**Folding GPS camera quadcopter**

**Who and why**
- Beginners and families who want aerial video on walks and holidays. It must go into a small bag.
- A cheap product, sold in mass-market shops. 50,000 a year.

**What it does**
- Holds its position by satellite and sends 720-line video to a phone.
- The pilot tilts the view in flight, from level to straight down.
- Senses obstacles ahead, behind and on both sides.
- Shows its charge on its back. Lights tell front from rear at dusk.

**Targets**
- Flying mass under 250 g, to stay in the lightest drone class (C0).
- Folded for the bag, rotors included: within 160 x 145 x 80 mm.
- 19 minutes of hover on one charge.
- Full thrust at least twice the weight, for light wind.
- Survives a 5 g landing on one leg.
- Nothing except the feet lower than 8 mm above the ground, for paving and short grass.

**Battery**
- Changed without tools. Takes a 40 N push from a thumb as it goes home.
- Charges outside the aircraft from an ordinary 5 V, 2 A USB supply.

**Use**
- Outdoors in dry weather. Folded and unfolded by hand, many times, by people who don't read instructions.

**Making it**
- We mould plastic consumer goods and populate our own circuit boards.
- Our moulds open in a straight line; we have no side cores.
- Final assembly is by hand, with screwdrivers and soldering irons.

## Design

**What 250 g and 19 minutes leave**

I budget 228 g, which weighs 2.24 N, so each rotor lifts 0.56 N in hover. Two 1,300 mAh lithium polymer cells in series hold 7.4 V x 1.3 Ah = 9.6 Wh. For 19 minutes the whole aircraft may draw 30 W. A third cell would add 24.8 g and bring the mass to 253 g, over the limit. The time must come from efficient rotors.

A 5 g landing on one leg is 5 x 2.24 = 11 N. That load sizes the arms, because full thrust is only 1.3 N a rotor.

**Large, slow rotors without gears**

Each rotor is 127 mm across and hovers at 7,800 rpm with 5.7 N mm. That is 4.7 W at the shaft and 19 W for four. The electronics take about 3 W, so motors and drivers must reach 19 / 27 = 70%. Small brushless outrunners of 2,700 rpm a volt should just reach that, which is to be tested.

Geared brushed motors are cheaper. At about 50% they would need 37 W, which with the electronics leaves 14 minutes. Rotors of 100 mm would need 27% more shaft power for the same lift, and leave about 15 minutes.

At 12,000 rpm a rotor gives 1.3 N and needs 13.6 N mm; the motor's peak is 14. Hover stays below its continuous 8 N mm. The blades are moulded in nylon, in two hands.

**Folding four arms at one height**

The motors stand 164 mm apart across and 144 mm fore and aft, so neighbouring rotor discs clear each other by about 17 mm. The obvious hinge lies at the body's side, about 32 mm from the middle. With the motors in the same places, the arms would be about 51 mm long. Two such arms, folded toward each other, need their pivots 124 mm apart. That puts the front ones beside the camera, where the cheek is under 11 mm wide and cannot house an 11.2 mm eye.

Instead, four fixed stubs grow out of the body and carry the pivots at 46 mm from the middle and 104 mm apart lengthwise. The arms shrink to 41 mm and fold through 124 degrees. The folded pods miss each other by 0.5 mm. All arms lie at one height with equal legs, so one arm and its mirror image serve all corners.

Folded motors are only 22 mm apart. Rigid 127 mm propellers would collide if laid lengthwise, and turned across they would stand out past the size limit. Each blade therefore has its own hinge, a shoulder screw 5 mm from the shaft. Spin throws the blades straight.

**Holding an arm open**

A rotor's reaction turns every arm toward its folded position, with up to 14 N mm. A square acetal plunger with a 12 N spring presses into a groove in the arm's eye. The groove lies 4 degrees beyond the stop, so the nose stays on its flank and presses the arm home: 12 N x tan 40° x 5.9 mm = 60 N mm. That holds without play.

The arm is an ABS channel, 9.4 mm wide and 8.6 mm deep, open below under a screwed cover. Its side wall is notched near the eye to let the wires out. A 1.6 mm web and a lintel carry the load past the notch. I estimate 28 MPa at the notch's edge in the 11 N landing, against about 40 MPa for ABS.

**Body and moulds**

Two painted ABS shells with 1.1 mm walls part at 33 mm above the ground. Every opening in the sides (arms, camera trunnions, nose lenses, battery mouth, vents) runs out at that parting, so no side core is needed. Round the battery mouth, where the mould halves shut against each other, the wall leans by 3.5 degrees.

At this volume all housings, arms, covers and blades are injection moulded. Lenses, lamp rings and the display window are polycarbonate. The detent springs are coiled, the blade screws cold headed and rolled, and the foam pads die cut. Motors, servo, cells, sensor modules and standard screws are bought.

**Camera**

The tilt servo is 14.4 mm long on its axis. Between the camera bay and the skin a cheek offers about 8 mm, so the servo sits inside the camera's drum. It turns the drum against a fixed acetal shaft. If all 14 g of the head sat 17 mm from the axis, the servo would need 2.3 N mm; it gives 10 continuously. The range is 90 degrees down and 90 up. The other trunnion passes the cables.

**Battery**

The cells lie in a welded ABS case of 87 x 27 x 26 mm with 1.9 mm of swelling room above and below. The case has its own USB socket and a board for charger, fuse and protection. The model shows that board bare except for its sockets; these circuits must be specified before release. It slides in from the tail, and a tongue in its floor latches behind a sill in the belly. Chamfered top edges let it in only one way up.

A 40 N push off centre lands mostly on one of two stops: 38 N on 1.4 x 1.7 mm is 16 MPa. At full throttle the motors alone draw 4 x 4 = 16 A, all that the plug is rated for, so its heating in a long climb is to be tested. The electronics add 3 / 7.4 = 0.4 A and overload it, and a hot plug could set the cells beside it alight. Before release the main board must be made to hold the total within 16 A, which costs under 3% of the full thrust.

**Sensors and lights**

A turret on the back holds four infrared emitters, one to each side, and one receiver whose dome sees all round. The satellite patch lies flat under the roof just behind the camera. The compass sits in the left hip, over 80 mm from the battery plug, because the battery current would disturb it. One motor's leads still pass about 20 mm away, so its heading at full throttle is to be tested. Pod rings glow amber in front and white behind, and two white lamps shine from the nose. Charge digits show through a smoked window.

**Wires through a moving joint**

Three motor leads and two lamp cores run along each arm, round the pivot in a free bow, and through the stub to the main board. Folding frees about 16 mm, which slides into a loop in the body. Nothing clamps the wires at the joint.

**Assembly and service**

Arms, camera, turret and battery are built as units. The lower shell takes the button, belly board, deck, video module and main board from above. Then come the arms, detents, small boards, camera and lenses. The roof closes over them with eight screws from below. Blades, turret and battery follow from outside. The turret unplugs by hand. A broken arm means opening the shells and unsoldering five wires, which I accept for the price of four plugs.

**Check against the brief**

- Mass: open. The budget is 228 g against 250 g, but the larger cells needed for hover eat into the difference; with them chosen, the aircraft has to be weighed. C0 also limits speed to 19 m/s and height to 120 m, which the flight software must be shown to keep.
- Folded size: met, about 145 x 129 x 72 mm with the blades laid back. Nothing holds the blades there, or tells people to lay them back before the arms fold. A blade holder and a marking must be added.
- Hover: 19 minutes is reached only by emptying the cells. With a landing reserve it is missed. Before release it needs larger cells, and a case and body that hold them; whether all that fits into the 22 g left under 250 g has to be worked out. The model still has the 1,300 mAh cells with their present case and body, and its main board still lacks the 16 A limit.
- Thrust: to be tested. By calculation it is 4 x 1.3 / 2.24 = 2.3 times the weight, but only in bursts, since it takes more than the motors' continuous torque. With the 16 A limit, and larger cells that bring the mass to 250 g (2.45 N), 0.97 x 5.2 / 2.45 = 2.06 times is left.
- One-leg landing: to be tested. The wire notch is the weak spot.
- Ground clearance: met. The latch's lip is lowest at 9.6 mm; the camera's rim passes at about 10 mm while it tilts.
- Tilt from level to straight down: met. The camera is not stabilised, so the picture rolls with the aircraft.
- 720-line video: met by the chosen module; the link is to be tested.
- Battery change without tools: met. USB charging: not shown. The socket takes 5 V, 2 A, but the charger must raise that to 8.4 V for two cells in series, and has yet to be designed. The 40 N push: to be tested at the case's tail wall.
- Position hold and obstacle sensing: to be tested outdoors.
- Charge display and lights: provided; legibility in sunlight to be tested.
- Straight-opening moulds: met.
- Hand assembly: open. The final assembly also takes some adhesive. The battery case must be welded beforehand, which needs a plastics welder. The brief names neither, so the manufacturer must still be asked about both.
- Use in dry weather: to be tested for heat in cells, drivers and motor pods under summer sun; motors and folds are unsealed.
- Many folds: to be tested. Pivots run plastic on plastic, and the wires flex each time.
- Price: not costed.

design.py (build123d, millimetres) builds the pieces and their assembly, and ends with product, the parts list, where each made piece names the folder of its shop programs. Its other words: bodies: what moves as one, the first standing still; joins: how the copies of a body hold; joints: a tree, each at 0 in the pose drawn; after: joints that move first; holds_by: the pair that keeps a setting, or hand, or load; stops: copies that meet at the end of a range; followers: pushed along until they touch; springs: their two ends; cables: drawn only; order: each copy with the way it comes from, and how far; show: about six seconds of the product at work; comes_out: pulls right out; limbs: a latch, tab or flap that bends as part of its piece; yearly: how many are made in a year; spec: the ratings, loads, sizes and flows of such a product; drives: what moves each axis; tools: tool points with their payload; balances: it walks, flies, swims or balances. Part 1 of 3:

FILE: design.py
"""Folding GPS camera quadcopter, 228 g. x to the right, y toward the nose, z up, feet on z = 0."""

import math
from functools import cache

from build123d import *


# ---- Mouldings
WALL, RIB, DRAFT, LEAN = 1.1, 1.0, 0.7, 2.5  # LEAN: draft of the painted outer walls
STEEP = 1.5  # draft of the stubs' and the camera bay's walls
ROUND, ROOT = 0.5, 0.3  # radii of inside corners: between walls, and at the roots of ribs and bosses
SHUT = 3.5  # lean of edges along which the mould's halves shut on each other
SEAM = 33  # the shells part here
UP, DOWN = 1, -1
BOSS, PILOT, CLEAR, HEAD_ROOM = 3.2, 1.1, 1.6, 3.1  # for 1.4 thread-forming screws
SHELL_BOSS, SHELL_PILOT, SHELL_CLEAR, SHELL_HEAD_ROOM = 3.8, 1.35, 1.9, 3.7  # for 1.7 thread-forming screws

# ---- Body. Rows: y, half width at the seam; above it shoulder height, ridge x, ridge height; the same three below it
HULL = [
    (-55, 20.5, 14.5, 17.3, 20.6, 9.5, 17, 13.5),
    (-44, 20.9, 15, 17.7, 21.8, 9.5, 17, 13.5),
    (-30, 21.5, 15.5, 18, 22.5, 9.5, 17, 13.5),
    (-12, 22, 15.5, 18.2, 22.7, 9.5, 17.5, 13.5),
    (11, 22, 15.5, 18.2, 22.7, 9.5, 17.5, 13.5),
    (19, 23, 15.5, 19, 22.7, 9.5, 18.5, 13.5),
    (27, 26.3, 15.5, 20.7, 22.7, 9.7, 22.5, 13.5),
    (35, 30.3, 15.7, 22.3, 22.4, 10, 27, 13.5),
    (41, 31.8, 15.7, 22.8, 21.9, 10, 28.3, 13.5),
]
HIPS = [
    (-9, 18, 11, 12, 14.5, 8.5, 14, 13),
    (-14, 22.3, 11.5, 15, 16, 8.5, 18, 13),
    (-23, 30, 12, 21.5, 17, 8.5, 26, 13),
    (-28, 32.7, 12, 23, 17.3, 8.5, 28.7, 13),
    (-42, 32.2, 11.8, 22.8, 17, 8.5, 28.5, 13),
    (-52, 31.8, 11.5, 22.5, 16.5, 8.5, 28.2, 13),
]
# Round ends: length, half width at the tip, share of the height that is lost, fullness in plan, above and below
NOSE_END, TAIL_END, HIP_END = (33, 20, 1, 14, 2, 6), (-5.6, 14, 0.2, 2.2, 3, 3), (-15.7, 14, 1, 4.5, 3, 4)
CROWN = 0.023  # rise of the middle, as a share of the height
BELLY, BELLY_HALF, BELLY_EDGE = 13, 20.7, 1.5
TAIL, TAIL_HALF = -60, 16  # the recess between the hips
TAIL_WALL = TAIL - 1  # its back wall, drawn on to 6 past the seam; it leans as a shut-off round the pack's mouth
BROW, BAY_HALF = 39.8, 21.2  # the camera's bay between the cheeks
SCOOP = [(6, 57.3, 12.5), (17, 55.9, 14), (28, 53.6, 16), (40, 50.2, 17.6), (50, 47.3, 17), (58, 45, 12)]  # y, floor, half width
EAR_X, EAR_FRONT, EAR_HIGH, SHELF_HIGH, SHELF_FRONT = 17.1, 65.5, 9.3, 7, 42.4  # the yoke that carries the camera
LENS_IN, LENS_OUT, LENS_TOP, LENS_BOTTOM, LENS_THICK = 23, 29, (56, 60), (62, 63), 2.25  # nose lights; y where their edges end
LENS_FLANGE = 65  # y where their flange ends inside the cheek
BROW_LUG_W, BROW_LUG_HIGH = 9, 8.6  # on the shelf, behind the barrel
VENT_W, VENT_PITCH, INLET_HIGH, OUTLET_TOP = 1.6, 4, 4.5, 47.5
WINDOW_Y, WINDOW_W, WINDOW_L, WINDOW_R, WINDOW_SEAT = -18.7, 21, 31.4, 5.5, 54.2

# ---- Arms
PIVOT_X, PIVOT_Y, ARM_ANGLE, ARM_LENGTH, FOLD = 46, 52, 29, 41, 124
STUB = [(-32, -10.4), (8.5, -8, 7), (8.5, 8, 7), (-32, 10.4)]  # about the pivot, x along the arm
STUB_LOW, STUB_HIGH, STUB_PLATE, STUB_WALL = 26, 41, 1.5, 1.8
STUB_ROOTS = [(sx * x, y) for x, y in ((26.8, 30.9), (30.9, -33.9)) for sx in (1, -1)]  # posts where a stub's wall meets the body's
ARM_LOW, ARM_HIGH, ARM_HALF, ARM_PLAY = 29.6, 38.2, 4.7, 0.15
POST_D, EYE_D, PIVOT_SEAT = 7, 11.2, 32
POD_D, POD_TOP, POD_FLOOR = 21.8, 49.2, 46.8
LEG = [(4.2, -3.5, 1.2), (10.1, -3.5, 1.3), (10.85, 0, 8), (10.1, 3.5, 1.3), (4.2, 3.5, 1.2)]  # about the motor's axis
LEG_TAPER, FOOT_D, FOOT_H, DIMPLE_D = 1.1, 2.6, 0.5, 1.5
COVER_SCREWS, COVER_SEAT, COVER_PIP = (17.5, 26.5), 31, (ARM_LENGTH, 6.5)
ARM_WALL, WEB, WEB_END = 1.4, 1.6, 14.6  # the channel's side walls, and the web that carries its root past the leads' notch
LEAD_NOTCH, LEAD_NOTCH_TOP = (5.9, 9.3), 34.8
# Detent: each groove lies GROOVE_LEAD beyond its stop, so that the nose stays on the flank and presses the arm home with 60 N mm
DETENT_ANGLE, DETENT_Z, NOTCH, NOSE_R, FLANK, GROOVE_LEAD = 160, 31.4, 0.7, 1, 36, 4
PLUNGER_W, PLUNGER_L, PLUNGER_NOSE, PLUNGER_FLOOR, PLUNGER_PLAY = 5, 8.4, 0.9, 2.6, 0.1
SPRING_D, SPRING_WIRE, SPRING_COILS, SPRING_FITTED, SPRING_FREE = 3.2, 0.5, 8, 7.2, 10.3  # 12 N seated, 15 N lifted
RING_LAMP, RING_LAMP_D, RING_LAMP_L = (-4.7, 5.6), 3, 5.2  # under the ring, about the motor's axis
RING_TOP = 51.1

# ---- Rotors: 1503 outrunner, and blades as rows of distance from the hinge, leading edge, trailing edge, pitch, thickness
MOTOR_FOOT, BELL_D, BELL_LOW, BELL_TOP = POD_FLOOR + RIB, 18, 50.4, 57.6
MOTOR_HOLES, MOTOR_FLANGE, LEAD_X = 9, 4.5, -6  # two M1.6 with washer heads on a 9 mm circle; where the leads leave
HINGE_R, ROOT_D, ROOT_H, ROOT_PLAY = 5, 6, 4.9, 0.1
SHOULDER_D, SHOULDER_L, THREAD_L, THREAD_RELIEF, SCREW_HEAD_D, SCREW_HEAD_H = 2.7, 3.9, 2.2, 0.45, 3.9, 1
BLADE = [(1.6, 1.9, -1.9, 12, 1.8), (4, 3.1, -2.9, 15, 1.65), (8, 5, -4.6, 18, 1.45), (14, 6.8, -6.4, 20, 1.3), (22, 7.8, -7.6, 21, 1.2), (31, 7.6, -7.5, 17, 1.1),
         (40, 6.7, -6.6, 13, 1.05), (48, 5.4, -5.3, 11, 1), (54, 4.1, -3.8, 10, 0.95), (57.3, 2.9, -2.4, 9, 0.9), (58.6, 1.9, -1.2, 9, 0.85)]
BLADE_Z, BLADE_SWING = 2.7, (-133, 130.5)  # it swings until it meets the other blade, standing straight
BLADE_EDGE = 0.65  # thick enough to fill
# Corners: side in x, side in y, direction of the blades, turn of the rotor (1 is anticlockwise from above)
CORNERS = {"front right": (1, 1, 121, 1), "front left": (-1, 1, 57, -1), "rear left": (-1, -1, 131.5, 1), "rear right": (1, -1, 48.5, -1)}

# ---- Camera, about its tilt axis
TILT_Y, BARREL_R, BARREL_HALF, BARREL_EDGE, NECK_R = 55.5, 12.5, 16.5, 4.5, 11.3
FACE_HALF, FACE_CORNER, HEAD_BACK, FACE_BACK, FACE_FRONT = 15.5, 4.3, 9.8, 12, 16.7
BEZEL_D, BEZEL_H, LENS_D = 24.2, 3, 7  # LENS_D: an M7 lens
TRUNNION_D, TRUNNION_END, TILT_SHAFT_D = 7.4, 19.4, 4.8
PADDLE_L, PADDLE_H, CRUSH_RIB_Y, CRUSH = 10, 3, 4, 0.04  # the tilt shaft's end, and the ribs that the shells crush on it
SERVO_HALF, SERVO_W, SERVO_L, SPLINE_D, SPLINE_L = 7.2, 8.2, 16, 2.9, 3
CAMERA_SCREWS = [(5.5, -7.6), (-5.5, -7.6)]

# ---- Turret, about its own axis
TURRET_Y, TURRET_LOW, TURRET_SEAM, TURRET_TOP, TURRET_FOOT = 16.6, 58.4, 62.7, 66.2, 52
TURRET_QUARTER = [(14.2, 2.6, 1.2), (11.5, 5, 0.6), (9.2, 13.8, 2)]
PLUG_W, PLUG_L, PANEL_W, PANEL_L = 16.6, 15, 10.4, 20.6
PLUG_KEY, SNAP_W, SNAP_BARB = 3.5, 5.5, 0.4  # the neck's two cut rear corners, and its two snap tongues
TURRET_SCREWS, HEADER_Y, TURRET_BOARD_Z = [(4.6, 3.8), (-4.6, 3.8)], -4.2, 59.8

# ---- Pack and what lies round it
PACK_L, PACK_W, PACK_H, PACK_LOW, PACK_PLAY = 87, 27, 26, 15.2, 0.3
PACK_TAIL = TAIL - 0.3
PACK_NOSE, PACK_SEAM, PACK_TOP = PACK_TAIL + PACK_L, PACK_LOW + PACK_H / 2, PACK_LOW + PACK_H
PACK_KEY, GUIDE_PLAY, LEAD_IN = 2.5, 0.1, 0.5  # the chamfers on its top edges; its play at the plug; the socket's funnels
CELL_L, CELL_W, CELL_H, CELL_Y, SWELL = 58, 24, 10, -13, 1.9  # SWELL: room above and below the cells, each as much as they grow together
CELL_REAR, CELL_FRONT = CELL_Y - CELL_L / 2 - 0.2, CELL_Y + CELL_L / 2 + 0.2  # the walls that stop them
TAB_X, TAB_Z, TAB_W = 6.5, CELL_H / 2, 5
LATCH_ROOT, LATCH_TIP, LATCH_HALF, LATCH_THICK, BARB, LATCH_LIFT = CELL_REAR - RIB - 0.2, PACK_TAIL + 1.9, 8, 1.2, 1.1, 5.6
CATCH_Y, CATCH_HALF, CATCH_ROOT = LATCH_TIP - 0.35, 10.8, 0.4  # the sill that the barbs bear on, and the radius at its roots
THUMB_HALF, THUMB_PITCH, THUMB_LOW, THUMB_LIP = 4.5, 2.5, 11.4, 9.6  # the latch's ribbed pad, and the lip by which it is drawn back
GRIP_HALF, GRIP_FLOOR = 11.2, 24  # the finger pocket above it
SOCKET_X, SOCKET_W, SOCKET_H, USB_X, PACK_BOARD_Y = 4.6, 11, 5, -6.8, 20
DECK_TOP, DECK_FOOT, DECK_REAR, DECK_FRONT = PACK_TOP + PACK_PLAY + RIB, 18.6, -56.5, PACK_NOSE + 1.3 + RIB
DECK_SCREWS = [(sx * 17, y) for y in (14, -44) for sx in (1, -1)]
BODY_SCREWS = [(sx * x, y, seat) for x, y, seat in ((26.3, 45.5, 41), (24.8, -27.5, 39)) for sx in (1, -1)]

# ---- Boards and modules
MAIN_W, MAIN_L, MAIN_Y, MAIN_T, MAIN_SEAT, GROMMET_LIP = 33, 74, -19.5, 1, 44.8, 0.5
MAIN_Z, MAIN_HOLES = MAIN_SEAT + GROMMET_LIP, [(sx * 13, y) for y in (33.8, 3, -33.8) for sx in (1, -1)]
THIN_BOARD, PLUG_H, SIDE_PLUG_H, SIDE_PLUG_L = 0.8, 6.3, 1.5, 4.4  # where the wires leave a mated JST SH plug, upright and lying
# On the main board: the motor drivers (front, rear) with their solder pads, the pack's pads (plus, minus), and the 1 mm sockets
DRIVER_Y, PHASE_X, PHASE_PITCH, RING_PAD_Y, RING_PAD_PITCH, POWER_PADS = {1: 11.3, -1: -17.7}, 14.7, 2.7, -4.9, 1.6, [(7, 35), (2, 35)]
AERIAL_PAD = (14.8, -10.6)
SOCKETS = {"video": (-6, 23.6), "servo": (-13.2, 25.1), "left lamp": (-13.2, 18.7), "gps": (13.2, 25.7), "right lamp": (13.2, 18.7), "belly": (4, 23.6)}
SIDE_SOCKETS = {"display": (12.7, -27.6), "compass": (-12.7, -27.6)}  # under the low tail, facing the hips
GPS_Y, GPS_SCREWS = 28.3, [(11.3, 22), (-11.3, 22)]
DISPLAY_W, DISPLAY_L, DISPLAY_Z, DISPLAY_HOLES = 22, 41, 50.2, [(0, 18.2), (0, -18.2)]
BELLY_Y, BELLY_BOARD_Z, BELLY_HOLES, FLOW_X, BUTTON_X, BUTTON_D = 32.7, 19.4, [(10.3, 0), (-10.3, 0)], -3.8, 4, 4.6
VIDEO_Y, VIDEO_LOW, VIDEO_W, VIDEO_H = 35.8, 23, 31, 17
LAMP_X, LAMP_Y, LAMP_LOW, LAMP_W, LAMP_H = 26.1, 59.8, 24, 6, 17
COMPASS_X, COMPASS_Y, COMPASS_LOW, COMPASS_W, COMPASS_H = -23, -58, 24, 8, 12  # in the left hip, 80 mm from the pack's plug and leads
LAMP_LEAD, COMPASS_LEAD, DISPLAY_LEAD, BELLY_LEAD = 6.5, 4.4, (6.5, -18.8), (4.5, 2.6)  # where leads are soldered


# ---------------------------------------------------------------- Drafted and lofted bodies
def slope(degrees):
    return math.tan(math.radians(degrees))


def outline(corners, inset=0.0):
    """A closed wire through corners (x, y) or (x, y, radius), moved inward by inset."""
    if sum(a[0] * b[1] - a[1] * b[0] for a, b in zip(corners, corners[1:] + corners[:1])) < 0:
        corners = corners[::-1]
    points, bends, edges = [Vector(c[0], c[1]) for c in corners], [], []
    for k, point in enumerate(points):
        a, b = (point - points[k - 1]).normalized(), (points[(k + 1) % len(points)] - point).normalized()
        turn = a.cross(b).Z
        point += Vector(-a.Y - b.Y, a.X + b.X) * (inset / (1 + a.dot(b)))
        if len(corners[k]) > 2 and corners[k][2]:
            radius = max(corners[k][2] - math.copysign(1, turn) * inset, 0.15)
            cut = radius * abs(turn) / (1 + a.dot(b))
            centre = point - a * cut + Vector(-a.Y, a.X) * math.copysign(radius, turn)
            bends.append((point - a * cut, centre + (point - centre).normalized() * radius, point + b * cut))
        else:
            bends.append((point,))
    for bend, following in zip(bends, bends[1:] + bends[:1]):
        if len(bend) > 1:
            edges.append(Edge.make_three_point_arc(*bend))
        edges.append(Edge.make_line(bend[-1], following[0]))
    return Wire(edges)


def oblong(x0, x1, y0, y1, r=0.0):
    return [(x0, y0, r), (x1, y0, r), (x1, y1, r), (x0, y1, r)]


def centred(w, length, r=0.0, x=0.0, y=0.0):
    return oblong(x - w / 2, x + w / 2, y - length / 2, y + length / 2, r)


def both_sides(half):
    """An outline from its half on +x."""
    return half + [(-c[0], *c[1:]) for c in half[::-1]]


def stack(corners, levels, at=Plane.XY):
    """One outline at several levels (height, inset), joined by straight walls."""
    return Solid.make_loft([at.location * Pos(0, 0, z) * outline(corners, inset) for z, inset in levels], ruled=True)


def prism(corners, z0, z1, draft=DRAFT, inset=0.0, at=Plane.XY):
    """The outline holds at z0 and leans in toward z1."""
    return stack(corners, [(z0, inset), (z1, inset + slope(draft) * abs(z1 - z0))], at)


def capped(corners, z0, z1, edge, draft=DRAFT, inset=0.0, at=Plane.XY):
    """A prism whose far edge is rounded."""
    solid = prism(corners, z0, z1, draft, inset, at)
    far = solid.faces().sort_by(Axis(at.origin, at.z_dir))[-1 if z1 > z0 else 0]
    return solid.fillet(edge, far.edges()) if edge > 0.1 else solid


def pin(x, y, d, z0, z1, draft=DRAFT, at=Plane.XY):
    """A round boss or core pin: d across at z0, leaning in toward z1."""
    base = Plane(at.from_local_coords((x, y, z0)), x_dir=at.x_dir, z_dir=at.z_dir * math.copysign(1, z1 - z0))
    if not draft:
        return Solid.make_cylinder(d / 2, abs(z1 - z0), base)
    return Solid.make_cone(d / 2, d / 2 - slope(draft) * abs(z1 - z0), abs(z1 - z0), base)


def turned(profile, at=Plane.XY):
    """A profile of (radius, height) or (radius, height, corner radius), turned about z."""
    return at.location * Solid.revolve(Plane.XZ * Face(outline(profile)), 360, Axis.Z)


RIDGE, HOLLOW = 1, -1


def creases(shape, kind, where=lambda middle: True):
    """Its sharp edges of one kind. The ridges of a room are the inside corners of the walls round it."""
    normals, found = {}, []
    for face in shape.faces():
        for edge in face.edges().filter_by(lambda e: e.length > 0.01):
            normal = face.normal_at(edge @ 0.5)
            if edge in normals and kind * normal.cross(normals[edge]).dot(edge % 0.5) > 0.5 and where(edge @ 0.5):
                found.append(edge)
            normals[edge] = normal
    return found


def rounded(solid, kind=RIDGE, where=lambda middle: True, radius=ROUND):
    return solid.fillet(radius, creases(solid, kind, where))


def blunter(corners, radius):
    """The same outline, with no corner tighter than radius."""
    return [(x, y, max(r, radius)) for x, y, r in corners]


def half_space(side, z=SEAM, reach=200):
    return Solid.make_box(2 * reach, 2 * reach, reach, Plane((-reach, -reach, z if side > 0 else z - reach)))


ALONG_X, ALONG_Y = Plane.YZ, Plane((0, 0, 0), x_dir=(-1, 0, 0), z_dir=(0, 1, 0))  # ALONG_X has (y, z); ALONG_Y has (-x, z)


def even(rows, count):
    """Rows at even steps, on curves that pass through the given ones and never overshoot them."""
    steps = [math.hypot((b[0] - a[0]) / 2, max(abs(v - u) for u, v in zip(a[1:], b[1:]))) for a, b in zip(rows, rows[1:])]
    rates = [[(v - u) / h for u, v in zip(a, b)] for a, b, h in zip(rows, rows[1:], steps)]
    slopes = [rates[0], *([2 * p * q / (p + q) if p * q > 0 else 0 for p, q in zip(a, b)] for a, b in zip(rates, rates[1:])), rates[-1]]
    out = []
    for i in range(count):
        s, k = i * sum(steps) / (count - 1), 0
        while k < len(steps) - 1 and s > steps[k]:
            s, k = s - steps[k], k + 1
        t, h = s / steps[k], steps[k]
        out.append([(1 + 2 * t) * (1 - t) ** 2 * a + t * (1 - t) ** 2 * h * p + t * t * (3 - 2 * t) * b + t * t * (t - 1) * h * q
                    for a, b, p, q in zip(rows[k], rows[k + 1], slopes[k], slopes[k + 1])])
    return out


def inner_rows(rows, inset):
    """The rows of the surface that lies inset under the skin."""
    out = []
    for k, (y, w, *halves) in enumerate(rows):
        before, after = rows[max(k - 1, 0)], rows[min(k + 1, len(rows) - 1)]
        across = inset * math.hypot(1, (after[1] - before[1]) / (after[0] - before[0]))
        row = [y, w - across]
        for shoulder, x, high in (halves[:3], halves[3:]):
            rise = math.atan2(high - shoulder, w - slope(LEAN) * shoulder - x)
            row += [shoulder - inset * math.tan(math.pi / 4 - rise / 2), x - across * math.tan(rise / 2), high - inset]
        out.append(row)
    return out


def round_end(row, end, inset):
    """Rows that close a body beyond its last row."""
    length, tip, lost, plan, *fullness = end
    out = []
    for t in (0.25, 0.45, 0.62, 0.75, 0.85, 0.92, 0.96, 0.985, 0.996):
        shut = 1 - math.sqrt(1 - t ** plan)
        narrower = lambda x: x * (1 - shut) + (tip - inset * (lost < 1)) * shut * (x / row[1]) ** 0.5
        new = [row[0] + (length - math.copysign(inset, length)) * t, narrower(row[1])]
        for (shoulder, x, high), power in zip((row[2:5], row[5:8]), fullness):
            f = 1 - lost * (1 - math.sqrt(1 - t ** power))
            new += [shoulder * f, narrower(x), high * f]
        out.append(new)
    return out


def arch(row, side, past):
    """The skin across y on one side of the seam: side wall, shoulder, slope, ridge and crown."""
    y, w = row[:2]
    shoulder, x, high = row[2:5] if side > 0 else row[5:8]
    at = lambda u, h: Vector(u, y, SEAM + side * h)
    crown, ways = at(0, high * (1 + 2 * CROWN)), []
    for s in (1, -1):
        foot, a, b = at(s * (w + slope(LEAN) * past), -past), at(s * (w - slope(LEAN) * shoulder), shoulder), at(s * x, high)
        ways.append([(foot, a + (at(s * w, 0) - a) * 0.2), (a + (at(s * w, 0) - a) * 0.2, a, a + (b - a) * 0.35), (a + (b - a) * 0.35, b + (a - b) * 0.25),
                     (b + (a - b) * 0.25, b, b + (crown - b) * 0.08)])
    right, left = ways
    return [*right, (right[-1][-1], crown, left[-1][-1]), *(c[::-1] for c in left[::-1])]


def section(row, side, past):
    """One half, which reaches past the seam; or both, if side is 0."""
    curves = arch(row, side or UP, past if side else 0)
    curves += [(curves[-1][-1], curves[0][0])] if side else [c[::-1] for c in arch(row, DOWN, 0)[::-1]]
    return Wire([Edge.make_bezier(*c) if len(c) > 2 else Edge.make_line(*c) for c in curves])


@cache
def hull(side, inset):
    """The back, waist and cheeks on one side of the seam."""
    rows = inner_rows(HULL, inset)
    rows = round_end(rows[0], TAIL_END, inset)[::-1] + rows + round_end(rows[-1], NOSE_END, inset)
    return Solid.make_loft([section(row, side, 2 + inset) for row in even(rows, 44)])


def hips(side, inset):
    rows = inner_rows(HIPS, inset)
    return Solid.make_loft([section(row, side, 1.4 + inset) for row in even(rows + round_end(rows[-1], HIP_END, inset), 26)])


def scoop(inset):
    """The back falls to the brow between the cheeks."""
    sections = []
    for y, floor, half in SCOOP:
        corners = both_sides([(half + 0.45 * inset, floor - 1.04 * inset, 3 + inset), (half + 0.45 * inset + 10, floor - 1.04 * inset + 12)])
        sections.append(Pos(0, y) * (Plane.XZ * outline(corners)))
    return Solid.make_loft(sections)


def corner_plane(sx, sy):
    """At a fold's pivot, x along the open arm."""
    return Plane((sx * PIVOT_X, sy * PIVOT_Y, 0), x_dir=(sx * math.cos(math.radians(ARM_ANGLE)), sy * math.sin(math.radians(ARM_ANGLE)), 0), z_dir=(0, 0, 1))


PIVOTS = [(corner_plane(sx, sy), sx * sy) for sx, sy, _, _ in CORNERS.values()]  # with the hand: 1 folds clockwise


def ear(sx, side, inset):
    """A round-nosed bracket inside a cheek, with its shelf back to the brow."""
    high, shelf, past = side * EAR_HIGH, side * SHELF_HIGH, -side * (1.2 + 2 * inset)
    profile = [(BROW - 4 - 2 * inset, past), (EAR_FRONT + 0.1, past), (EAR_FRONT - 0.4, high, 8.6), (TILT_Y - 5, high, 5), (TILT_Y - 8, shelf, 1), (BROW - 4 - 2 * inset, shelf)]
    face = Face(outline(profile, inset))
    leaning = Plane((sx * (EAR_X + inset), 0, SEAM), x_dir=(0, 1, 0), z_dir=(1, 0, -sx * side * slope(STEEP)))
    solid = Solid.extrude(leaning * face, (sx * (7 + inset), 0, 0))
    return solid.fillet(ROUND, solid.faces().sort_by(Axis.X)[0 if sx > 0 else -1].edges()) if inset == WALL else solid


@cache
def skin(side, inset):
    """The body with its four stubs on one side of the seam, less inset. It reaches past the seam."""
    beyond = SEAM - side * 6
    camera_bay = both_sides([(BAY_HALF - 0.2, BROW + 0.2, 2), (BAY_HALF - 0.2, 67, 4), (BAY_HALF + 0.8, 80)])
    tail_bay = both_sides([(TAIL_HALF - 0.3, TAIL_WALL, 0.6), (TAIL_HALF - 0.3, TAIL - 3.4, 2), (TAIL_HALF + 5.7, TAIL - 11.4)])
    with BuildPart() as body:
        add(hull(side, inset))
        add(hips(side, inset))
        for at, _ in PIVOTS:
            top = (STUB_HIGH if side > 0 else STUB_LOW) - side * inset * STUB_PLATE / WALL
            add(capped(STUB, SEAM - side * (0.8 + inset), top, max(0.8 - inset, ROUND), STEEP, inset * STUB_WALL / WALL, at))
        if side < 0:
            add(capped(oblong(-BELLY_HALF - 0.3, BELLY_HALF + 0.3, TAIL - 1.5, BROW + 6, 4), BELLY + 12, BELLY + inset, max(BELLY_EDGE - inset, ROUND + 0.1), 1.5, inset))
        else:
            add(scoop(inset) & prism(oblong(-40, 40, 0, BROW + 3), SEAM, 70, 0) if inset else scoop(inset), mode=Mode.SUBTRACT)
        for bay, draft in ((camera_bay, STEEP), (tail_bay, SHUT)):
            add(prism(bay, beyond, SEAM + side * 30, -draft, -inset), mode=Mode.SUBTRACT)
        if inset == WALL:  # where the bays' walls meet the skin
            fillet(creases(body.part, RIDGE, lambda p: side * (p.Z - SEAM) > -2.2 and (side > 0 or p.Y > 0)), ROUND)
        add([ear(sx, side, inset) for sx in (1, -1)])
        add(capped(oblong(-EAR_X - 1.5 - 2 * inset, EAR_X + 1.5 + 2 * inset, BROW - 3 - 2 * inset, SHELF_FRONT), SEAM - side * (1 + inset), SEAM + side * (SHELF_HIGH - 0.6 - inset),
                   ROUND * (inset == WALL), STEEP, inset))
        if not inset:  # the creases at stubs, hips, belly and yoke keep half a wall of radius
            fillet(creases(body.part, HOLLOW, lambda p: side * (p.Z - SEAM) > -0.3), WALL / 2)
        if side > 0:
            add(prism(oblong(-BROW_LUG_W / 2, BROW_LUG_W / 2, BROW - 3 - 2 * inset, SHELF_FRONT - 0.3), SEAM + 2, SEAM + BROW_LUG_HIGH - inset, 1.5, inset))
    return body.part


# ---------------------------------------------------------------- Shells
def detent_plane(at, hand):
    """At a pivot, x along the detent's plunger."""
    return at.rotated((0, 0, hand * DETENT_ANGLE))


PLUNGER_TIP = EYE_D / 2 - NOTCH
SPRING_SEAT = PLUNGER_TIP + PLUNGER_FLOOR + SPRING_FITTED
KEY_WALL_X = BAY_HALF + 0.45
VIDEO_POSTS = [(sx * VIDEO_W / 2, VIDEO_Y + 1.4) for sx in (1, -1)]


def detent_pocket(at):
    """In the lower shell: it guides the plunger over its whole length, and its end wall backs the whole spring."""
    half, mouth = PLUNGER_W / 2 + PLUNGER_PLAY, EYE_D / 2 - 1
    walls = prism(oblong(EYE_D / 2 + 0.4, SPRING_SEAT + WALL, -half - RIB, half + RIB), SEAM, SEAM - 24, -0.6, at=at)
    bed = DETENT_Z - PLUNGER_W / 2 - 0.05
    way = stack(oblong(mouth, SPRING_SEAT, -half, half), [(bed, 0.02), (SEAM - 0.3, -0.025), (SEAM + 0.1, -0.3)], at)
    return walls - way - prism(oblong(mouth, SPRING_SEAT - 1, RIB - half, half - RIB), SEAM, STUB_LOW + STUB_PLATE, 0.6, at=at)


def shell_ribs(side):
    """What both shells carry inside: the arms' stop blocks, the plungers' pockets and keepers, the tilt shaft's key wall and the video module's slots."""
    root, past = SEAM + side * 24, SEAM - side * 4
    ribs = [pin(x, y, BOSS, SEAM, root, -0.6) for x, y in STUB_ROOTS]
    for at, hand in PIVOTS:
        ribs.append(prism(oblong(4.2, 10, hand * (ARM_HALF - 0.2), hand * 10), SEAM, root, -0.6, at=at))
        at = detent_plane(at, hand)
        keeper = oblong(EYE_D / 2 + 0.7, PLUNGER_TIP + PLUNGER_L - 0.5, -RIB / 2, RIB / 2)
        ribs.append(prism(keeper, DETENT_Z + PLUNGER_W / 2 + 0.15, root, -0.6, at=at) if side > 0 else detent_pocket(at))
    ribs.append(prism(oblong(KEY_WALL_X - RIB / 2, KEY_WALL_X + RIB / 2, TILT_Y - PADDLE_L / 2 - 1.4, EAR_FRONT - 0.6), SEAM, SEAM + side * 9, -0.6))
    slot_end = VIDEO_LOW if side < 0 else VIDEO_LOW + VIDEO_H + 0.2
    for sx in (1, -1):
        post = prism(oblong(sx * (VIDEO_W / 2 - 1.1), sx * (VIDEO_W / 2 + 1.3), VIDEO_Y - 1.2, BROW), SEAM, root, -0.6)
        ribs.append(post - prism(oblong(0, sx * (VIDEO_W / 2 + 0.1), VIDEO_Y - 0.1, VIDEO_Y + THIN_BOARD + 0.1), slot_end, past, -0.6))
    return ribs


def lens_band(sx, side, draft=0.55, inset=-0.23):
    inner, outer = LENS_TOP if side > 0 else LENS_BOTTOM
    return prism([(sx * LENS_IN, inner), (sx * LENS_OUT, outer), (sx * LENS_OUT, 80), (sx * LENS_IN, 80)], SEAM - side * 0.3, SEAM + side * 24, draft, inset)


def trunnion_bore(sx):
    """Its mouth is chamfered for the radius at the trunnion's root."""
    r, mouth = TRUNNION_D / 2 + 0.125, EAR_X - 0.4
    profile = [(0, mouth), (r + 0.7, mouth), (r, mouth + 0.7), (r, EAR_X + 2), (0, EAR_X + 2)]
    return turned([(u, sx * x) for u, x in profile], ALONG_X.shift_origin((0, TILT_Y, SEAM)))


FOLD_SILL = {UP: ARM_HIGH + ARM_PLAY + 0.1, DOWN: ARM_LOW - ARM_PLAY}
MOUTH_SILL = {UP: PACK_TOP + PACK_PLAY, DOWN: PACK_LOW - 0.15}


def fold_notch(at, hand, side):
    """In a stub's wall, as wide as the arm swings."""
    half, back = ARM_HALF + 0.02, math.radians(FOLD)
    heel = -half / math.tan(back / 2)
    sweep = [(heel, half), (heel + 21 * math.cos(back), half - 21 * math.sin(back)), (11, half - 21 * math.sin(back)), (11, half)]
    return prism([(x, hand * y) for x, y in sweep], FOLD_SILL[side], SEAM - side, -0.6, at=at)


def shell_notches(side):
    """Openings that run out at the seam: for the arms, lenses, trunnions and pack."""
    notches = [fold_notch(at, hand, side) for at, hand in PIVOTS]
    notches += [lens_band(sx, side) for sx in (1, -1)]
    notches += [trunnion_bore(sx) for sx in (1, -1)]
    return notches + [pack_mouth(side)] + seam_vents(side)


def pack_mouth(side):
    """Its upper corners are filled, and let only the pack's chamfered side pass."""
    mouth = prism(centred(PACK_W + 2 * PACK_PLAY, 5, y=TAIL - 0.5), MOUTH_SILL[side], SEAM - side, -0.6)
    return mouth & gable(-0.25) if side > 0 else mouth


def gable(inset):
    """All that lies under the pack's two chamfers."""
    ridge = PACK_TOP + PACK_W / 2 - PACK_KEY - inset * math.sqrt(2)
    return prism([(-ridge, 0), (ridge, 0), (0, ridge)], PACK_TAIL - 10, PACK_NOSE + 10, 0, at=ALONG_Y)


def seam_vents(side):
    """Air enters behind the camera and through the belly, passes the video module and the main board, and leaves above the pack."""
    vents = [prism(centred(VENT_W, 2.6, x=k * VENT_PITCH, y=SHELF_FRONT - 0.5), SEAM + side * INLET_HIGH, SEAM - side, -1) for k in range(-3, 4)]
    if side > 0:
        vents += [prism(centred(VENT_W, 4, x=k * VENT_PITCH, y=TAIL + 0.3), OUTLET_TOP, PACK_TOP - 1, -1) for k in range(-2, 3)]
    return vents


def paddle_seat(side):
    """Half of the window for the tilt shaft's paddle, with two crush ribs."""
    wide, clear, tight = PADDLE_L / 2 + 0.15, PADDLE_H / 2 + 0.2, PADDLE_H / 2 - CRUSH
    half = [(wide + 0.05, -1), (wide, clear), (CRUSH_RIB_Y + 0.6, clear), (CRUSH_RIB_Y + 0.2, tight), (CRUSH_RIB_Y - 0.2, tight), (CRUSH_RIB_Y - 0.6, clear)]
    return prism([(TILT_Y + y, SEAM + side * z) for y, z in both_sides(half)], KEY_WALL_X - 1, KEY_WALL_X + 1.2, 0, at=ALONG_X)


def near(places, reach):
    """Tells whether a point lies within reach of one of the places, seen from above."""
    return lambda p: any(math.hypot(p.X - x, p.Y - y) < reach for x, y, *_ in places)


def on_key_wall(p):
    """Its side toward the right ear."""
    return KEY_WALL_X - RIB < p.X < KEY_WALL_X - RIB / 4 and p.Y > TILT_Y - PADDLE_L / 2 - 2


def bare_shell(side, ribs, roots):
    """A hollow half of the body with its ribs, open at the seam. roots: (radius, where) of the corners that are rounded on them."""
    with BuildPart() as room:
        add(skin(side, WALL))
        add(shell_ribs(side) + ribs, mode=Mode.SUBTRACT)
        for radius, where in roots:
            fillet(creases(room.part, RIDGE, lambda p: side * (p.Z - SEAM) > 0.1 and where(p)), radius)
    with BuildPart() as shell:
        add(skin(side, 0))
        add([half_space(-side), *shell_notches(side), paddle_seat(side)], mode=Mode.SUBTRACT)
        add(room.part, mode=Mode.SUBTRACT)
    return shell.part


def window_outline(inset=0.0):
    return centred(WINDOW_W - 2 * inset, WINDOW_L - 2 * inset, WINDOW_R - inset, y=WINDOW_Y)


def neck_outline(y=0.0):
    """The turret's neck and its socket. Only the rear corners are cut, so it enters one way round."""
    return both_sides([(PLUG_W / 2 - PLUG_KEY, y - PLUG_L / 2, 1.6), (PLUG_W / 2, y - PLUG_L / 2 + PLUG_KEY, 1.6), (PLUG_W / 2, y + PLUG_L / 2, 1.6)])


def roof_openings():
    """The display window's rebate and the turret's socket, each with its ledge; the socket's ledge is open at the snap tongues."""
    plug = neck_outline(TURRET_Y)
    return [stack(window_outline(), [(WINDOW_SEAT - 1.5, 1.2), (WINDOW_SEAT, 1.2)]), prism(window_outline(), WINDOW_SEAT, 60, -1),
            stack(plug, [(TURRET_FOOT - 1.5, 1.2), (TURRET_FOOT, 1.2)]), prism(plug, TURRET_FOOT, 60, -0.5),
            prism(centred(PLUG_W, SNAP_W + 1.4, y=TURRET_Y), TURRET_FOOT - 1.5, TURRET_FOOT, 0)]


def make_upper_shell():
    ribs = [prism(window_outline(-RIB), WINDOW_SEAT - RIB, 60, -1), prism(neck_outline(TURRET_Y), TURRET_FOOT - RIB, 60, -1, -RIB)]
    ribs += [pin(x, WINDOW_Y + y, BOSS, DISPLAY_Z + THIN_BOARD, 60, -0.6) for x, y in DISPLAY_HOLES]
    ribs += [pin(x, y, SHELL_BOSS, seat, 60, -0.6) for x, y, seat in BODY_SCREWS]
    on_posts = near(STUB_ROOTS + BODY_SCREWS, 2.4)
    roots = [(ROUND, lambda p: on_posts(p) or abs(p.X) < WINDOW_W / 2 + 2 and p.Z > WINDOW_SEAT - RIB), (ROUND, on_key_wall)]
    with BuildPart() as shell:
        add(bare_shell(UP, ribs, roots))
        # At each pivot a boss enters the lower shell's post, and a ring bears on the arm
        top, plate, r = STUB_HIGH - WALL / 2, STUB_HIGH - STUB_PLATE, SHELL_BOSS / 2
        add([turned([(0, PIVOT_SEAT + WALL), (r, PIVOT_SEAT + WALL), (r + 0.07, plate, ROUND), (r + 1, plate), (r + 1, top), (0, top)], at) for at, _ in PIVOTS]
            + [pin(0, 0, POST_D + 2.6, ARM_HIGH + ARM_PLAY, top, -1, at) - pin(0, 0, POST_D + 0.6, ARM_HIGH, top + 1, 1, at) for at, _ in PIVOTS])
        add(roof_openings()
            + [pin(0, 0, SHELL_PILOT, PIVOT_SEAT, STUB_HIGH - WALL - 0.1, 0, at) for at, _ in PIVOTS]
            + [pin(x, y, SHELL_PILOT + 0.06, seat - 1, seat + 9.3, 0.6) for x, y, seat in BODY_SCREWS]
            + [pin(x, WINDOW_Y + y, PILOT, DISPLAY_Z, DISPLAY_Z + 4.5, 0) for x, y in DISPLAY_HOLES], mode=Mode.SUBTRACT)
    return shell.part


def belly_openings():
    """Vents under the pack and beside it, the optical sensor's eye, the power button's hole, and the notch for the latch's pad and barbs."""
    holes = [pin(FLOW_X, BELLY_Y, 5, BELLY - 1, BELLY + 2, 0), pin(BUTTON_X, BELLY_Y, BUTTON_D + 0.3, BELLY - 1, BELLY + 2, 0)]
    holes += [prism(centred(13, VENT_W, 0.7, y=y), BELLY - 1, BELLY + 1.6, 0) for y in range(-24, 24, VENT_PITCH)]
    holes += [prism(centred(4, VENT_W, 0.7, x=x, y=y), BELLY - 1, BELLY + 1.6, 0) for x in (16.8, -16.8) for y in range(-36, 12, VENT_PITCH)]
    pad, barbs, front = THUMB_HALF + 0.7, LATCH_HALF + 0.7, LATCH_TIP + 2 * THUMB_PITCH + 2
    notch = both_sides([(pad, TAIL - 3), (pad, CATCH_Y), (barbs, CATCH_Y, CATCH_ROOT), (barbs, LATCH_TIP + 2.4), (pad, LATCH_TIP + 2.4), (pad, front, 0.8)])
    return holes + [prism(notch, BELLY - 1, PACK_LOW + 1, 0)]


def catch_outline():
    """The pack's catch is a sill under its mouth, which stands out behind the tail's leaning wall."""
    return oblong(-CATCH_HALF, CATCH_HALF, TAIL_WALL, CATCH_Y, ROUND)


def screw_wells():
    """Counterbores from below for the eight shell screws."""
    wells = [pin(x, y, SHELL_HEAD_ROOM, seat - WALL, BELLY, -0.6) for x, y, seat in BODY_SCREWS]
    for at, _ in PIVOTS:
        wells.append(turned([(0, STUB_LOW - 1), (POST_D / 2 + 0.1, STUB_LOW - 1), (POST_D / 2, ARM_LOW - 1.3, ROUND), (2.35, ARM_LOW - 1.3), (2.3, PIVOT_SEAT, ROUND), (0, PIVOT_SEAT)], at))
    return wells


def make_lower_shell():
    floor = BELLY + WALL / 2
    ribs = [prism(oblong(sx * 10.3, sx * 11.3, TAIL, PACK_NOSE - 2), PACK_LOW - 0.05, floor, -1) for sx in (1, -1)]  # the pack's rails
    ribs.append(prism(oblong(-CATCH_HALF, CATCH_HALF, TAIL_WALL, LATCH_TIP + 2.2), MOUTH_SILL[DOWN], floor, -1))  # ties its catch to them
    ribs += [prism(oblong(x - 0.7, x + 0.7, PACK_NOSE - 0.05, BELLY_Y), DECK_FOOT - 0.3, floor, -0.6) for x, _ in BELLY_HOLES]  # its stops
    ribs += [pin(x, y, BOSS, DECK_FOOT, floor, -0.6) for x, y in DECK_SCREWS]
    ribs += [pin(x, BELLY_Y + y, BOSS, BELLY_BOARD_Z - THIN_BOARD, floor, -0.6) for x, y in BELLY_HOLES]
    ribs += [pin(x, y, SHELL_HEAD_ROOM + 2 * RIB, seat, floor, -0.6) for x, y, seat in BODY_SCREWS]
    for sx in (1, -1):  # a wall and ledge for each lamp board
        ribs.append(prism(oblong(sx * BAY_HALF, sx * 33, LAMP_Y - RIB, LAMP_Y - 0.1), SEAM, floor, -0.5))
        ribs.append(prism(centred(RIB, 1.4, x=sx * LAMP_X, y=LAMP_Y + 0.1), LAMP_LOW, floor, -0.6))
    ribs.append(prism(oblong(-33, COMPASS_X + COMPASS_W / 2 + 0.5, COMPASS_Y - RIB, COMPASS_Y - 0.1), SEAM, floor, -0.5))  # and for the compass
    ribs.append(prism(centred(RIB, 1.4, x=COMPASS_X, y=COMPASS_Y + 0.1), COMPASS_LOW, floor, -0.6))
    on_wells, on_slots, on_stops = near(BODY_SCREWS[2:], 3.2), near(VIDEO_POSTS, 3.6), near([(x, BELLY_Y - 2.5) for x, _ in BELLY_HOLES], 4.3)
    roots = [(ROUND, near(STUB_ROOTS + DECK_SCREWS, 2.4)), (ROUND, on_key_wall), (ROUND, lambda p: p.X < COMPASS_X + 2.5 and abs(p.Y - COMPASS_Y + RIB / 2) < 0.8),
             (ROOT, lambda p: abs(p.X) > LAMP_X + 0.9 and abs(p.Y - LAMP_Y + RIB / 2) < 0.8), (ROOT, lambda p: on_wells(p) or on_stops(p) or on_slots(p) and p.Z < VIDEO_LOW - 0.1)]
    with BuildPart() as shell:
        add(bare_shell(DOWN, ribs, roots))
        add(prism(catch_outline(), MOUTH_SILL[DOWN], BELLY))
        # Pivot posts, screw posts, and ribs that locate the upper shell's waist
        foot, plate, shoulder = STUB_LOW + WALL / 2, STUB_LOW + STUB_PLATE, ARM_LOW - 0.05
        post = [(0, foot), (5.4, foot), (5.4, plate), (4.7, plate, ROUND), (4.65, shoulder), (POST_D / 2, shoulder, ROUND), (POST_D / 2 - 0.08, ARM_HIGH - 0.6), (POST_D / 2 - 0.35, ARM_HIGH - 0.2), (0, ARM_HIGH - 0.2)]
        add([turned(post, at) for at, _ in PIVOTS]
            + [pin(x, y, SHELL_HEAD_ROOM + 2 * RIB, seat, SEAM - 2, -0.6) for x, y, seat in BODY_SCREWS]
            + [prism(oblong(sx * 19.5, sx * 20.7, y - 0.5, y + 0.5), SEAM + 2.5, BELLY + WALL - 0.1, -0.5) & prism(centred(2 * BELLY_HALF + 0.3, 40), SEAM + 3, BELLY, 1.5, -0.15)
               for sx in (1, -1) for y in (-8, 6)])
        add(belly_openings() + screw_wells()
            + [pin(0, 0, SHELL_BOSS + 0.25, PIVOT_SEAT + WALL, ARM_HIGH, -2, at) for at, _ in PIVOTS]
            + [pin(0, 0, SHELL_CLEAR, PIVOT_SEAT - 1, PIVOT_SEAT + 2, 0, at) for at, _ in PIVOTS]
            + [pin(x, y, SHELL_CLEAR, seat - 2, seat + 1, 0) for x, y, seat in BODY_SCREWS]
            + [pin(x, y, PILOT, DECK_FOOT + 1, BELLY + WALL, 0) for x, y in DECK_SCREWS]
            + [pin(x, BELLY_Y + y, PILOT, BELLY_BOARD_Z, BELLY + WALL, 0) for x, y in BELLY_HOLES], mode=Mode.SUBTRACT)
    return shell.part


@cache
def lens_blank():
    """A strip of the cheek's skin, and a flange that lies behind the cheek's outer corner."""
    strip = hull(0, 0) & lens_band(1, UP, 0, 0).fuse(lens_band(1, DOWN, 0, 0))
    return strip.fuse(hull(0, WALL + 0.08) & prism(oblong(LENS_FLANGE, 80, SEAM - 15, SEAM + 15), LENS_IN + 3, 36, 1, at=ALONG_X))


@cache
def lens_hollow():
    return hull(0, LENS_THICK).fuse(prism(oblong(50, LENS_FLANGE + 0.3, SEAM - 9.2, SEAM + 11.6, 1), LENS_IN - 1, 36, 1, -0.1, ALONG_X))


@cache
def make_right_lens():
    with BuildPart() as lens:
        add(lens_blank())
        add(lens_hollow(), mode=Mode.SUBTRACT)
    return lens.part


def make_left_lens():
    with BuildPart() as lens:
        add(make_right_lens().mirror(Plane.YZ))
    return lens.part


def make_display_window():
    with BuildPart() as window:
        add(prism(window_outline(0.08), WINDOW_SEAT, 60, 1))
        add(hull(UP, 0), mode=Mode.INTERSECT)
    return window.part


def deck_skin(inset):
    """The tunnel with its rounded edges. It runs on past the deck's rear end."""
    half = PACK_W / 2 + PACK_PLAY + RIB
    tunnel = prism(oblong(-half, half, DECK_REAR - 8, DECK_FRONT, RIB + ROUND + 0.1), DECK_TOP - inset, DECK_FOOT - 2 * inset, -0.6, inset)
    return rounded(tunnel, RIDGE, lambda p: p.Z > DECK_TOP - inset - 0.1, RIB + ROUND - inset)


def behind_deck():
    """The walls' rear edges lean, so that the mould shuts on them."""
    return prism(oblong(-PACK_W, PACK_W, DECK_REAR - 20, DECK_REAR), DECK_TOP + 1, DECK_FOOT - 3, SHUT)


def plug_notch():
    """It narrows to the plug's width at the bottom."""
    return prism(centred(SOCKET_W + 0.1, 4, x=SOCKET_X, y=DECK_FRONT - 0.1), PACK_SEAM - SOCKET_H / 2, DECK_TOP + 1, -SHUT)


def deck_openings():
    lightening = [prism(centred(16, 14, 3, y=y), DECK_TOP - 2, DECK_TOP + 1, 0) for y in (-35, -17, 1)]
    way = both_sides([(4.5, PACK_NOSE - 5.2, ROUND), (4.5, PACK_NOSE - 0.3), (7, PACK_NOSE - 0.3, ROUND), (7, DECK_FRONT - RIB + 0.2, ROUND)])
    return [*lightening, prism([(SOCKET_X + x, *rest) for x, *rest in way], DECK_TOP - 2, DECK_TOP + 1, 0), plug_notch()]


def deck_arch():
    """The front wall stops above the belly board."""
    return prism(centred(PACK_W - 0.8, 4, y=DECK_FRONT), DECK_FOOT + 4, DECK_FOOT - 1, -SHUT)


def make_deck():
    """The pack's tunnel. The main board and GPS module stand on it, and the plug drops into its front wall."""
    bosses = [(x, MAIN_Y + y) for x, y in MAIN_HOLES] + GPS_SCREWS
    with BuildPart() as deck:
        add(deck_skin(0))
        add([prism(oblong(math.copysign(14.4, x), x + math.copysign(2, x), y - 2.5, y + 2.5, 0.4), DECK_FOOT, DECK_FOOT + RIB, 2) for x, y in DECK_SCREWS])
        fillet(creases(deck.part, HOLLOW, lambda p: p.Z > DECK_FOOT + RIB - 0.1), ROUND)
        add([pin(x, y, BOSS, MAIN_SEAT, DECK_TOP - RIB - ROUND, -1) for x, y in bosses])
        add([deck_skin(RIB), behind_deck(), deck_arch(), *deck_openings()], mode=Mode.SUBTRACT)
        # Two ramps centre the pack's nose before it meets the blades
        tight, wall = PACK_W / 2 + GUIDE_PLAY - slope(0.6) * (DECK_TOP - 0.5 - PACK_SEAM), PACK_W / 2 + PACK_PLAY + RIB - 0.3
        ramp = [(wall, PACK_NOSE - 26), (tight, PACK_NOSE - 10), (tight, PACK_NOSE - 3), (wall, PACK_NOSE - 2)]
        add([prism([(sx * x, y) for x, y in ramp], DECK_TOP - 0.5, DECK_FOOT + 4, 0.6) for sx in (1, -1)])
        add([pin(x, y, PILOT, MAIN_SEAT + 1, DECK_TOP - 1.5, 0) for x, y in bosses] + [pin(x, y, CLEAR, DECK_FOOT - 1, DECK_FOOT + 2, 0) for x, y in DECK_SCREWS], mode=Mode.SUBTRACT)
    return deck.part


SWITCH_H, SWITCH_TRAVEL, BUTTON_GAP, BUTTON_PROUD = 1.9, 0.25, 0.1, 1
SWITCH_TIP = BELLY_BOARD_Z - THIN_BOARD - SWITCH_H


def make_power_button():
    """In the belly, captive by its flange."""
    r, floor = BUTTON_D / 2, BELLY + WALL
    with BuildPart() as button:
        with BuildSketch(Plane.XZ):
            Polygon((0, BELLY - BUTTON_PROUD), (r - 0.3, BELLY - BUTTON_PROUD), (r, BELLY - BUTTON_PROUD + 0.3), (r, floor), (r + 0.8, floor), (r + 0.8, floor + RIB), (1, floor + RIB), (0.9, SWITCH_TIP - BUTTON_GAP), (0, SWITCH_TIP - BUTTON_GAP), align=None)
        revolve(axis=Axis.Z)
    return button.part


# ---------------------------------------------------------------- Arms, about the pivot with x along the arm
POD = Plane((ARM_LENGTH, 0, 0))
POD_BORE = POD_D - 2 * WALL - 0.1


def leg(inset, low, high):
    """The leg tapers to its foot, and runs on up through the pod as a rib."""
    return stack(LEG, [(low, inset + slope(LEG_TAPER) * (ARM_LOW - low)), (ARM_LOW, inset), (high, inset - slope(0.55) * (high - ARM_LOW))], POD)


def pod(inset=0.0):
    return pin(0, 0, POD_D - 2 * inset, ARM_LOW, POD_TOP, 0.55, POD)


def motor_holes(low, high):
    """For the shaft's clip, the two screws and the leads."""
    return [pin(0, 0, 4, low, high, 0), *(pin(0, s * MOTOR_HOLES / 2, 1.8, low, high, 0) for s in (1, -1)), prism(centred(2.4, 4.4, 1, x=LEAD_X), low, high, 0)]


def arm_notches(hand):
    """The detent's two grooves in the eye, and the leads' arched way out on the side to which the arm folds."""
    flank, lead = math.radians(FLANK), math.radians(GROOVE_LEAD)
    apex = (PLUNGER_TIP + NOSE_R) * (math.cos(lead) - math.sin(lead) * math.tan(flank)) - NOSE_R / math.cos(flank)
    groove = [(apex, 0, 0.8), (apex + 3 * math.tan(flank), -3), (apex + 3 * math.tan(flank), 3)]
    lean = 1.2 * slope(0.55)
    grooves = [prism(groove, ARM_LOW - 1, ARM_HIGH + 1, -0.55, lean, Plane.XY.rotated((0, 0, hand * a))) for a in (DETENT_ANGLE - GROOVE_LEAD, DETENT_ANGLE + FOLD + GROOVE_LEAD)]
    near, far = LEAD_NOTCH
    arch_ = [(-near + 0.1, ARM_LOW - 1), (-near, LEAD_NOTCH_TOP, 1.5), (-far, LEAD_NOTCH_TOP, 1.5), (-far - 0.1, ARM_LOW - 1)]
    return grooves, prism(arch_, -hand * 2, -hand * (ARM_HALF + 1), 0, at=ALONG_Y)


def arm_rooms():
    """The channel and the pod's lower room, both open below."""
    channel = capped(oblong(EYE_D / 2, ARM_LENGTH - 6, ARM_WALL - ARM_HALF, ARM_HALF - ARM_WALL, ROUND + 0.2), ARM_LOW, ARM_HIGH - WALL, ROUND, 1)
    return [channel, rounded(pin(0, 0, POD_BORE + 0.1, ARM_LOW, POD_FLOOR - WALL, 0.55, POD), RIDGE, lambda p: p.Z > ARM_HIGH)]


RING_LAMP_SEAT = POD_FLOOR - 0.1 - RING_LAMP_L

@cache
def make_arm_a():
    """Front right and rear left: eye, channel, motor pod and leg in one."""
    grooves, lead_way = arm_notches(1)
    foot_x, under = (LEG[0][0] + LEG[2][0]) / 2, ARM_HIGH - WALL / 2
    with BuildPart() as arm:
        add(capped(oblong(2, ARM_LENGTH - 6, -ARM_HALF, ARM_HALF), ARM_LOW, ARM_HIGH, 0.6, 1))
        add([pin(0, 0, EYE_D + 0.06, ARM_LOW, ARM_HIGH, 0.55), pod()])
        add([*arm_rooms(), rounded(pin(0, 0, POD_BORE - 0.4, POD_TOP, POD_FLOOR, 1, POD), RIDGE, lambda p: p.Z < POD_FLOOR + 0.1)], mode=Mode.SUBTRACT)
        add(leg(0, FOOT_H, POD_FLOOR - 0.5) & pod(0.4).fuse(half_space(DOWN, ARM_LOW)))
        chamfer(arm.faces().sort_by(Axis.Z)[0].edges(), 0.5)
        add(pin(foot_x, 0, FOOT_D, FOOT_H + 0.1, 0, 30, POD))
        add([pin(x, 0, BOSS, COVER_SEAT + RIB, under, -0.6) for x in COVER_SCREWS])
        # The root's web, which runs on above the cover into the first boss, the lintel over the leads' notch, and the ring lamp's sleeve
        add([prism(oblong(4.6, WEB_END, -WEB / 2, WEB / 2, 0.5), ARM_LOW, under, -0.6), prism(oblong(WEB_END - 2, COVER_SCREWS[0] - 1, 0.1 - WEB / 2, WEB / 2 - 0.1), COVER_SEAT + RIB + 0.1, under, -0.6)])
        add(prism(oblong(4.2, LEAD_NOTCH[1] + 2.4, 1 - ARM_HALF, ARM_WALL + RIB - ARM_HALF, 0.3), LEAD_NOTCH_TOP, under, -0.6))
        add(pin(*RING_LAMP, RING_LAMP_D + 1.9, RING_LAMP_SEAT + 1, POD_FLOOR - WALL / 2, -0.6, POD))
        add([leg(RIB, 3, POD_TOP + 1), pin(0, 0, POST_D + 0.26, ARM_LOW - 1, ARM_HIGH + 1, 0.55), *grooves, lead_way], mode=Mode.SUBTRACT)
        add([pin(x, 0, PILOT, COVER_SEAT, ARM_HIGH - WALL - 0.1, 0) for x in COVER_SCREWS] + [POD.location * h for h in motor_holes(POD_FLOOR - 2, POD_FLOOR + 1)], mode=Mode.SUBTRACT)
        add([pin(*RING_LAMP, RING_LAMP_D + 0.16, RING_LAMP_SEAT, POD_FLOOR + 0.2, 0.55, POD), pin(COVER_SCREWS[1], 0, DIMPLE_D + 0.2, ARM_HIGH + 0.1, ARM_HIGH - 0.25, 45)], mode=Mode.SUBTRACT)
        chamfer(arm.edges().filter_by(GeomType.CIRCLE).filter_by(lambda e: abs(e.radius - POST_D / 2) < 0.2 and e.center().Z < SEAM), 0.3)
    return arm.part


def make_arm_b():
    """Front left and rear right."""
    with BuildPart() as arm:
        add(make_arm_a().mirror(Plane.XZ))
    return arm.part


def make_arm_cover():
    """Closes channel and pod from below. Its sprue is clipped off a pip inside the pod."""
    low = ARM_LOW + 0.1
    with BuildPart() as cover:
        with BuildSketch(Plane.XY.offset(low)):
            with Locations(((EYE_D / 2 + 0.8 + ARM_LENGTH) / 2, 0)):
                RectangleRounded(ARM_LENGTH - EYE_D / 2 - 0.8, 2 * (ARM_HALF - ARM_WALL) - 0.3, 0.6)
            RectangleRounded(2 * (WEB_END + 0.15), WEB + 0.3, 0.4, mode=Mode.SUBTRACT)
            with Locations((ARM_LENGTH, 0)):
                Circle(POD_BORE / 2 - 0.1)
                add(Face(outline(oblong(LEG[0][0], 14, -LEG[-1][1], LEG[-1][1], 1), -0.15)), mode=Mode.SUBTRACT)
                with GridLocations(3, 3, 3, 3):
                    with Locations((-1.5, 0)):
                        Circle(0.75, mode=Mode.SUBTRACT)
        extrude(amount=WALL)
        add([pin(x, y, d, low + 0.5, COVER_SEAT + RIB, 2) for x, y, d in [*((x, 0, HEAD_ROOM + 2 * RIB) for x in COVER_SCREWS), (*COVER_PIP, 1.8)]])
        add([pin(x, 0, HEAD_ROOM, COVER_SEAT, low - 1, -1) for x in COVER_SCREWS] + [pin(x, 0, CLEAR, low, low + 4, 0) for x in COVER_SCREWS], mode=Mode.SUBTRACT)
    return cover.part


def make_pod_ring():
    """A translucent cup under the motor, whose rim shows above the pod."""
    spigot, rim = POD_BORE / 2 - 0.3, POD_D / 2 - 0.1
    with BuildPart() as ring:
        with BuildSketch(Plane.XZ):
            Polygon((0, POD_FLOOR), (spigot - 0.35, POD_FLOOR), (spigot - 0.05, POD_FLOOR + 0.3), (spigot, POD_TOP), (rim, POD_TOP), (rim - 0.05, RING_TOP - 0.3), (rim - 0.3, RING_TOP),
                    (BELL_D / 2 + 0.55, RING_TOP), (BELL_D / 2 + 0.5, BELL_LOW - 0.4), (spigot - 1.05, BELL_LOW - 0.4), (spigot - 1.1, MOTOR_FOOT), (0, MOTOR_FOOT), align=None)
        revolve(axis=Axis.Z)
        add(motor_holes(POD_FLOOR - 1, MOTOR_FOOT + 0.5), mode=Mode.SUBTRACT)
    return ring.part


def make_plunger():
    """A square slider along +z from its nose, a rounded ridge; the spring lies in its bore."""
    half = PLUNGER_W / 2 - 0.2
    with BuildPart() as plunger:
        add(prism(centred(PLUNGER_W, PLUNGER_W, 0.4), PLUNGER_L, PLUNGER_NOSE, 0.55))
        with BuildSketch(Plane.YZ):
            with BuildLine():
                nose = CenterArc((0, NOSE_R), NOSE_R, -135, 90)
                rise = PLUNGER_NOSE + 0.2 - (nose @ 1).Y
                Polyline(nose @ 1, nose @ 1 + (rise, rise), nose @ 0 + (-rise, rise), nose @ 0)
            make_face()
        extrude(amount=half, both=True)
        add(pin(0, 0, SPRING_D + 0.2, PLUNGER_L, PLUNGER_FLOOR, 0.55), mode=Mode.SUBTRACT)
    return plunger.part


def make_ring_lamp():
    """3 mm light-emitting diode with its resistor inside; it shines up into the pod's ring."""
    with BuildPart() as lamp:
        add(lamp_body(RING_LAMP_D, RING_LAMP_L))
        add([prism(centred(0.5, 0.5, x=x), -2, 0.1, 0) for x in (LEG_PITCH / 2, -LEG_PITCH / 2)])
    return lamp.part


def make_detent_spring():
    with BuildPart() as spring:
        with BuildSketch():
            Circle(SPRING_D / 2)
            Circle(SPRING_D / 2 - SPRING_WIRE, mode=Mode.SUBTRACT)
        extrude(amount=SPRING_FITTED)
    return spring.part


# ---------------------------------------------------------------- Motors (bought), on their axis
STATOR_D, STATOR_LOW, STATOR_H, TUBE_D, SHAFT_D, TEETH, POLES = 15, 51.2, 3, 5.6, 1.5, 9, 12
BEARING_D, BEARING_H, BEARING_Z = 4, 2, (MOTOR_FOOT + 0.8, 52.8)  # 681XZZ


def make_motor_base():
    with BuildPart() as base:
        with BuildSketch(Plane.XY.offset(MOTOR_FOOT)):
            Circle(7.5)
            with Locations((LEAD_X - 1, 0)):
                RectangleRounded(4.4, 4.4, 1, mode=Mode.SUBTRACT)
            with Locations((0, MOTOR_HOLES / 2), (0, -MOTOR_HOLES / 2)):
                Circle(0.8, mode=Mode.SUBTRACT)
        extrude(amount=2)
        add(pin(0, 0, TUBE_D, MOTOR_FOOT, BEARING_Z[1] + BEARING_H, 0))
        add([pin(0, 0, BEARING_D, MOTOR_FOOT, BEARING_Z[0] + BEARING_H, 0), pin(0, 0, BEARING_D, BEARING_Z[1], BELL_TOP, 0), pin(0, 0, 3.2, MOTOR_FOOT, BELL_TOP, 0)], mode=Mode.SUBTRACT)
    return base.part


@cache
def make_motor_stator():
    with BuildPart() as stator:
        with BuildSketch(Plane.XY.offset(STATOR_LOW)):
            Circle(STATOR_D / 2)
            Circle(STATOR_D / 2 - 0.6, mode=Mode.SUBTRACT)
            with PolarLocations(STATOR_D / 2, TEETH, 180 / TEETH):
                Rectangle(2, 1, mode=Mode.SUBTRACT)
            with PolarLocations(5.2, TEETH):
                Rectangle(3.8, 1.3)
            Circle(3.7)
            Circle(TUBE_D / 2, mode=Mode.SUBTRACT)
        extrude(amount=STATOR_H)
    return stator.part


def make_motor_winding():
    """Nine coils, joined by their star and phase rings."""
    with BuildPart() as winding:
        with BuildSketch(ALONG_X.offset(4)) as coil:
            with Locations((0, STATOR_LOW + STATOR_H / 2)):
                RectangleRounded(2.8, STATOR_H + 1.7, 1)
                Rectangle(1.3, STATOR_H, mode=Mode.SUBTRACT)
        one = extrude(coil.sketch, amount=2.6, mode=Mode.PRIVATE)
        with PolarLocations(0, TEETH):
            add(one)
        add(turned(oblong(5.6, 6.4, STATOR_LOW - 1.3, STATOR_LOW - 0.6)))
    return winding.part
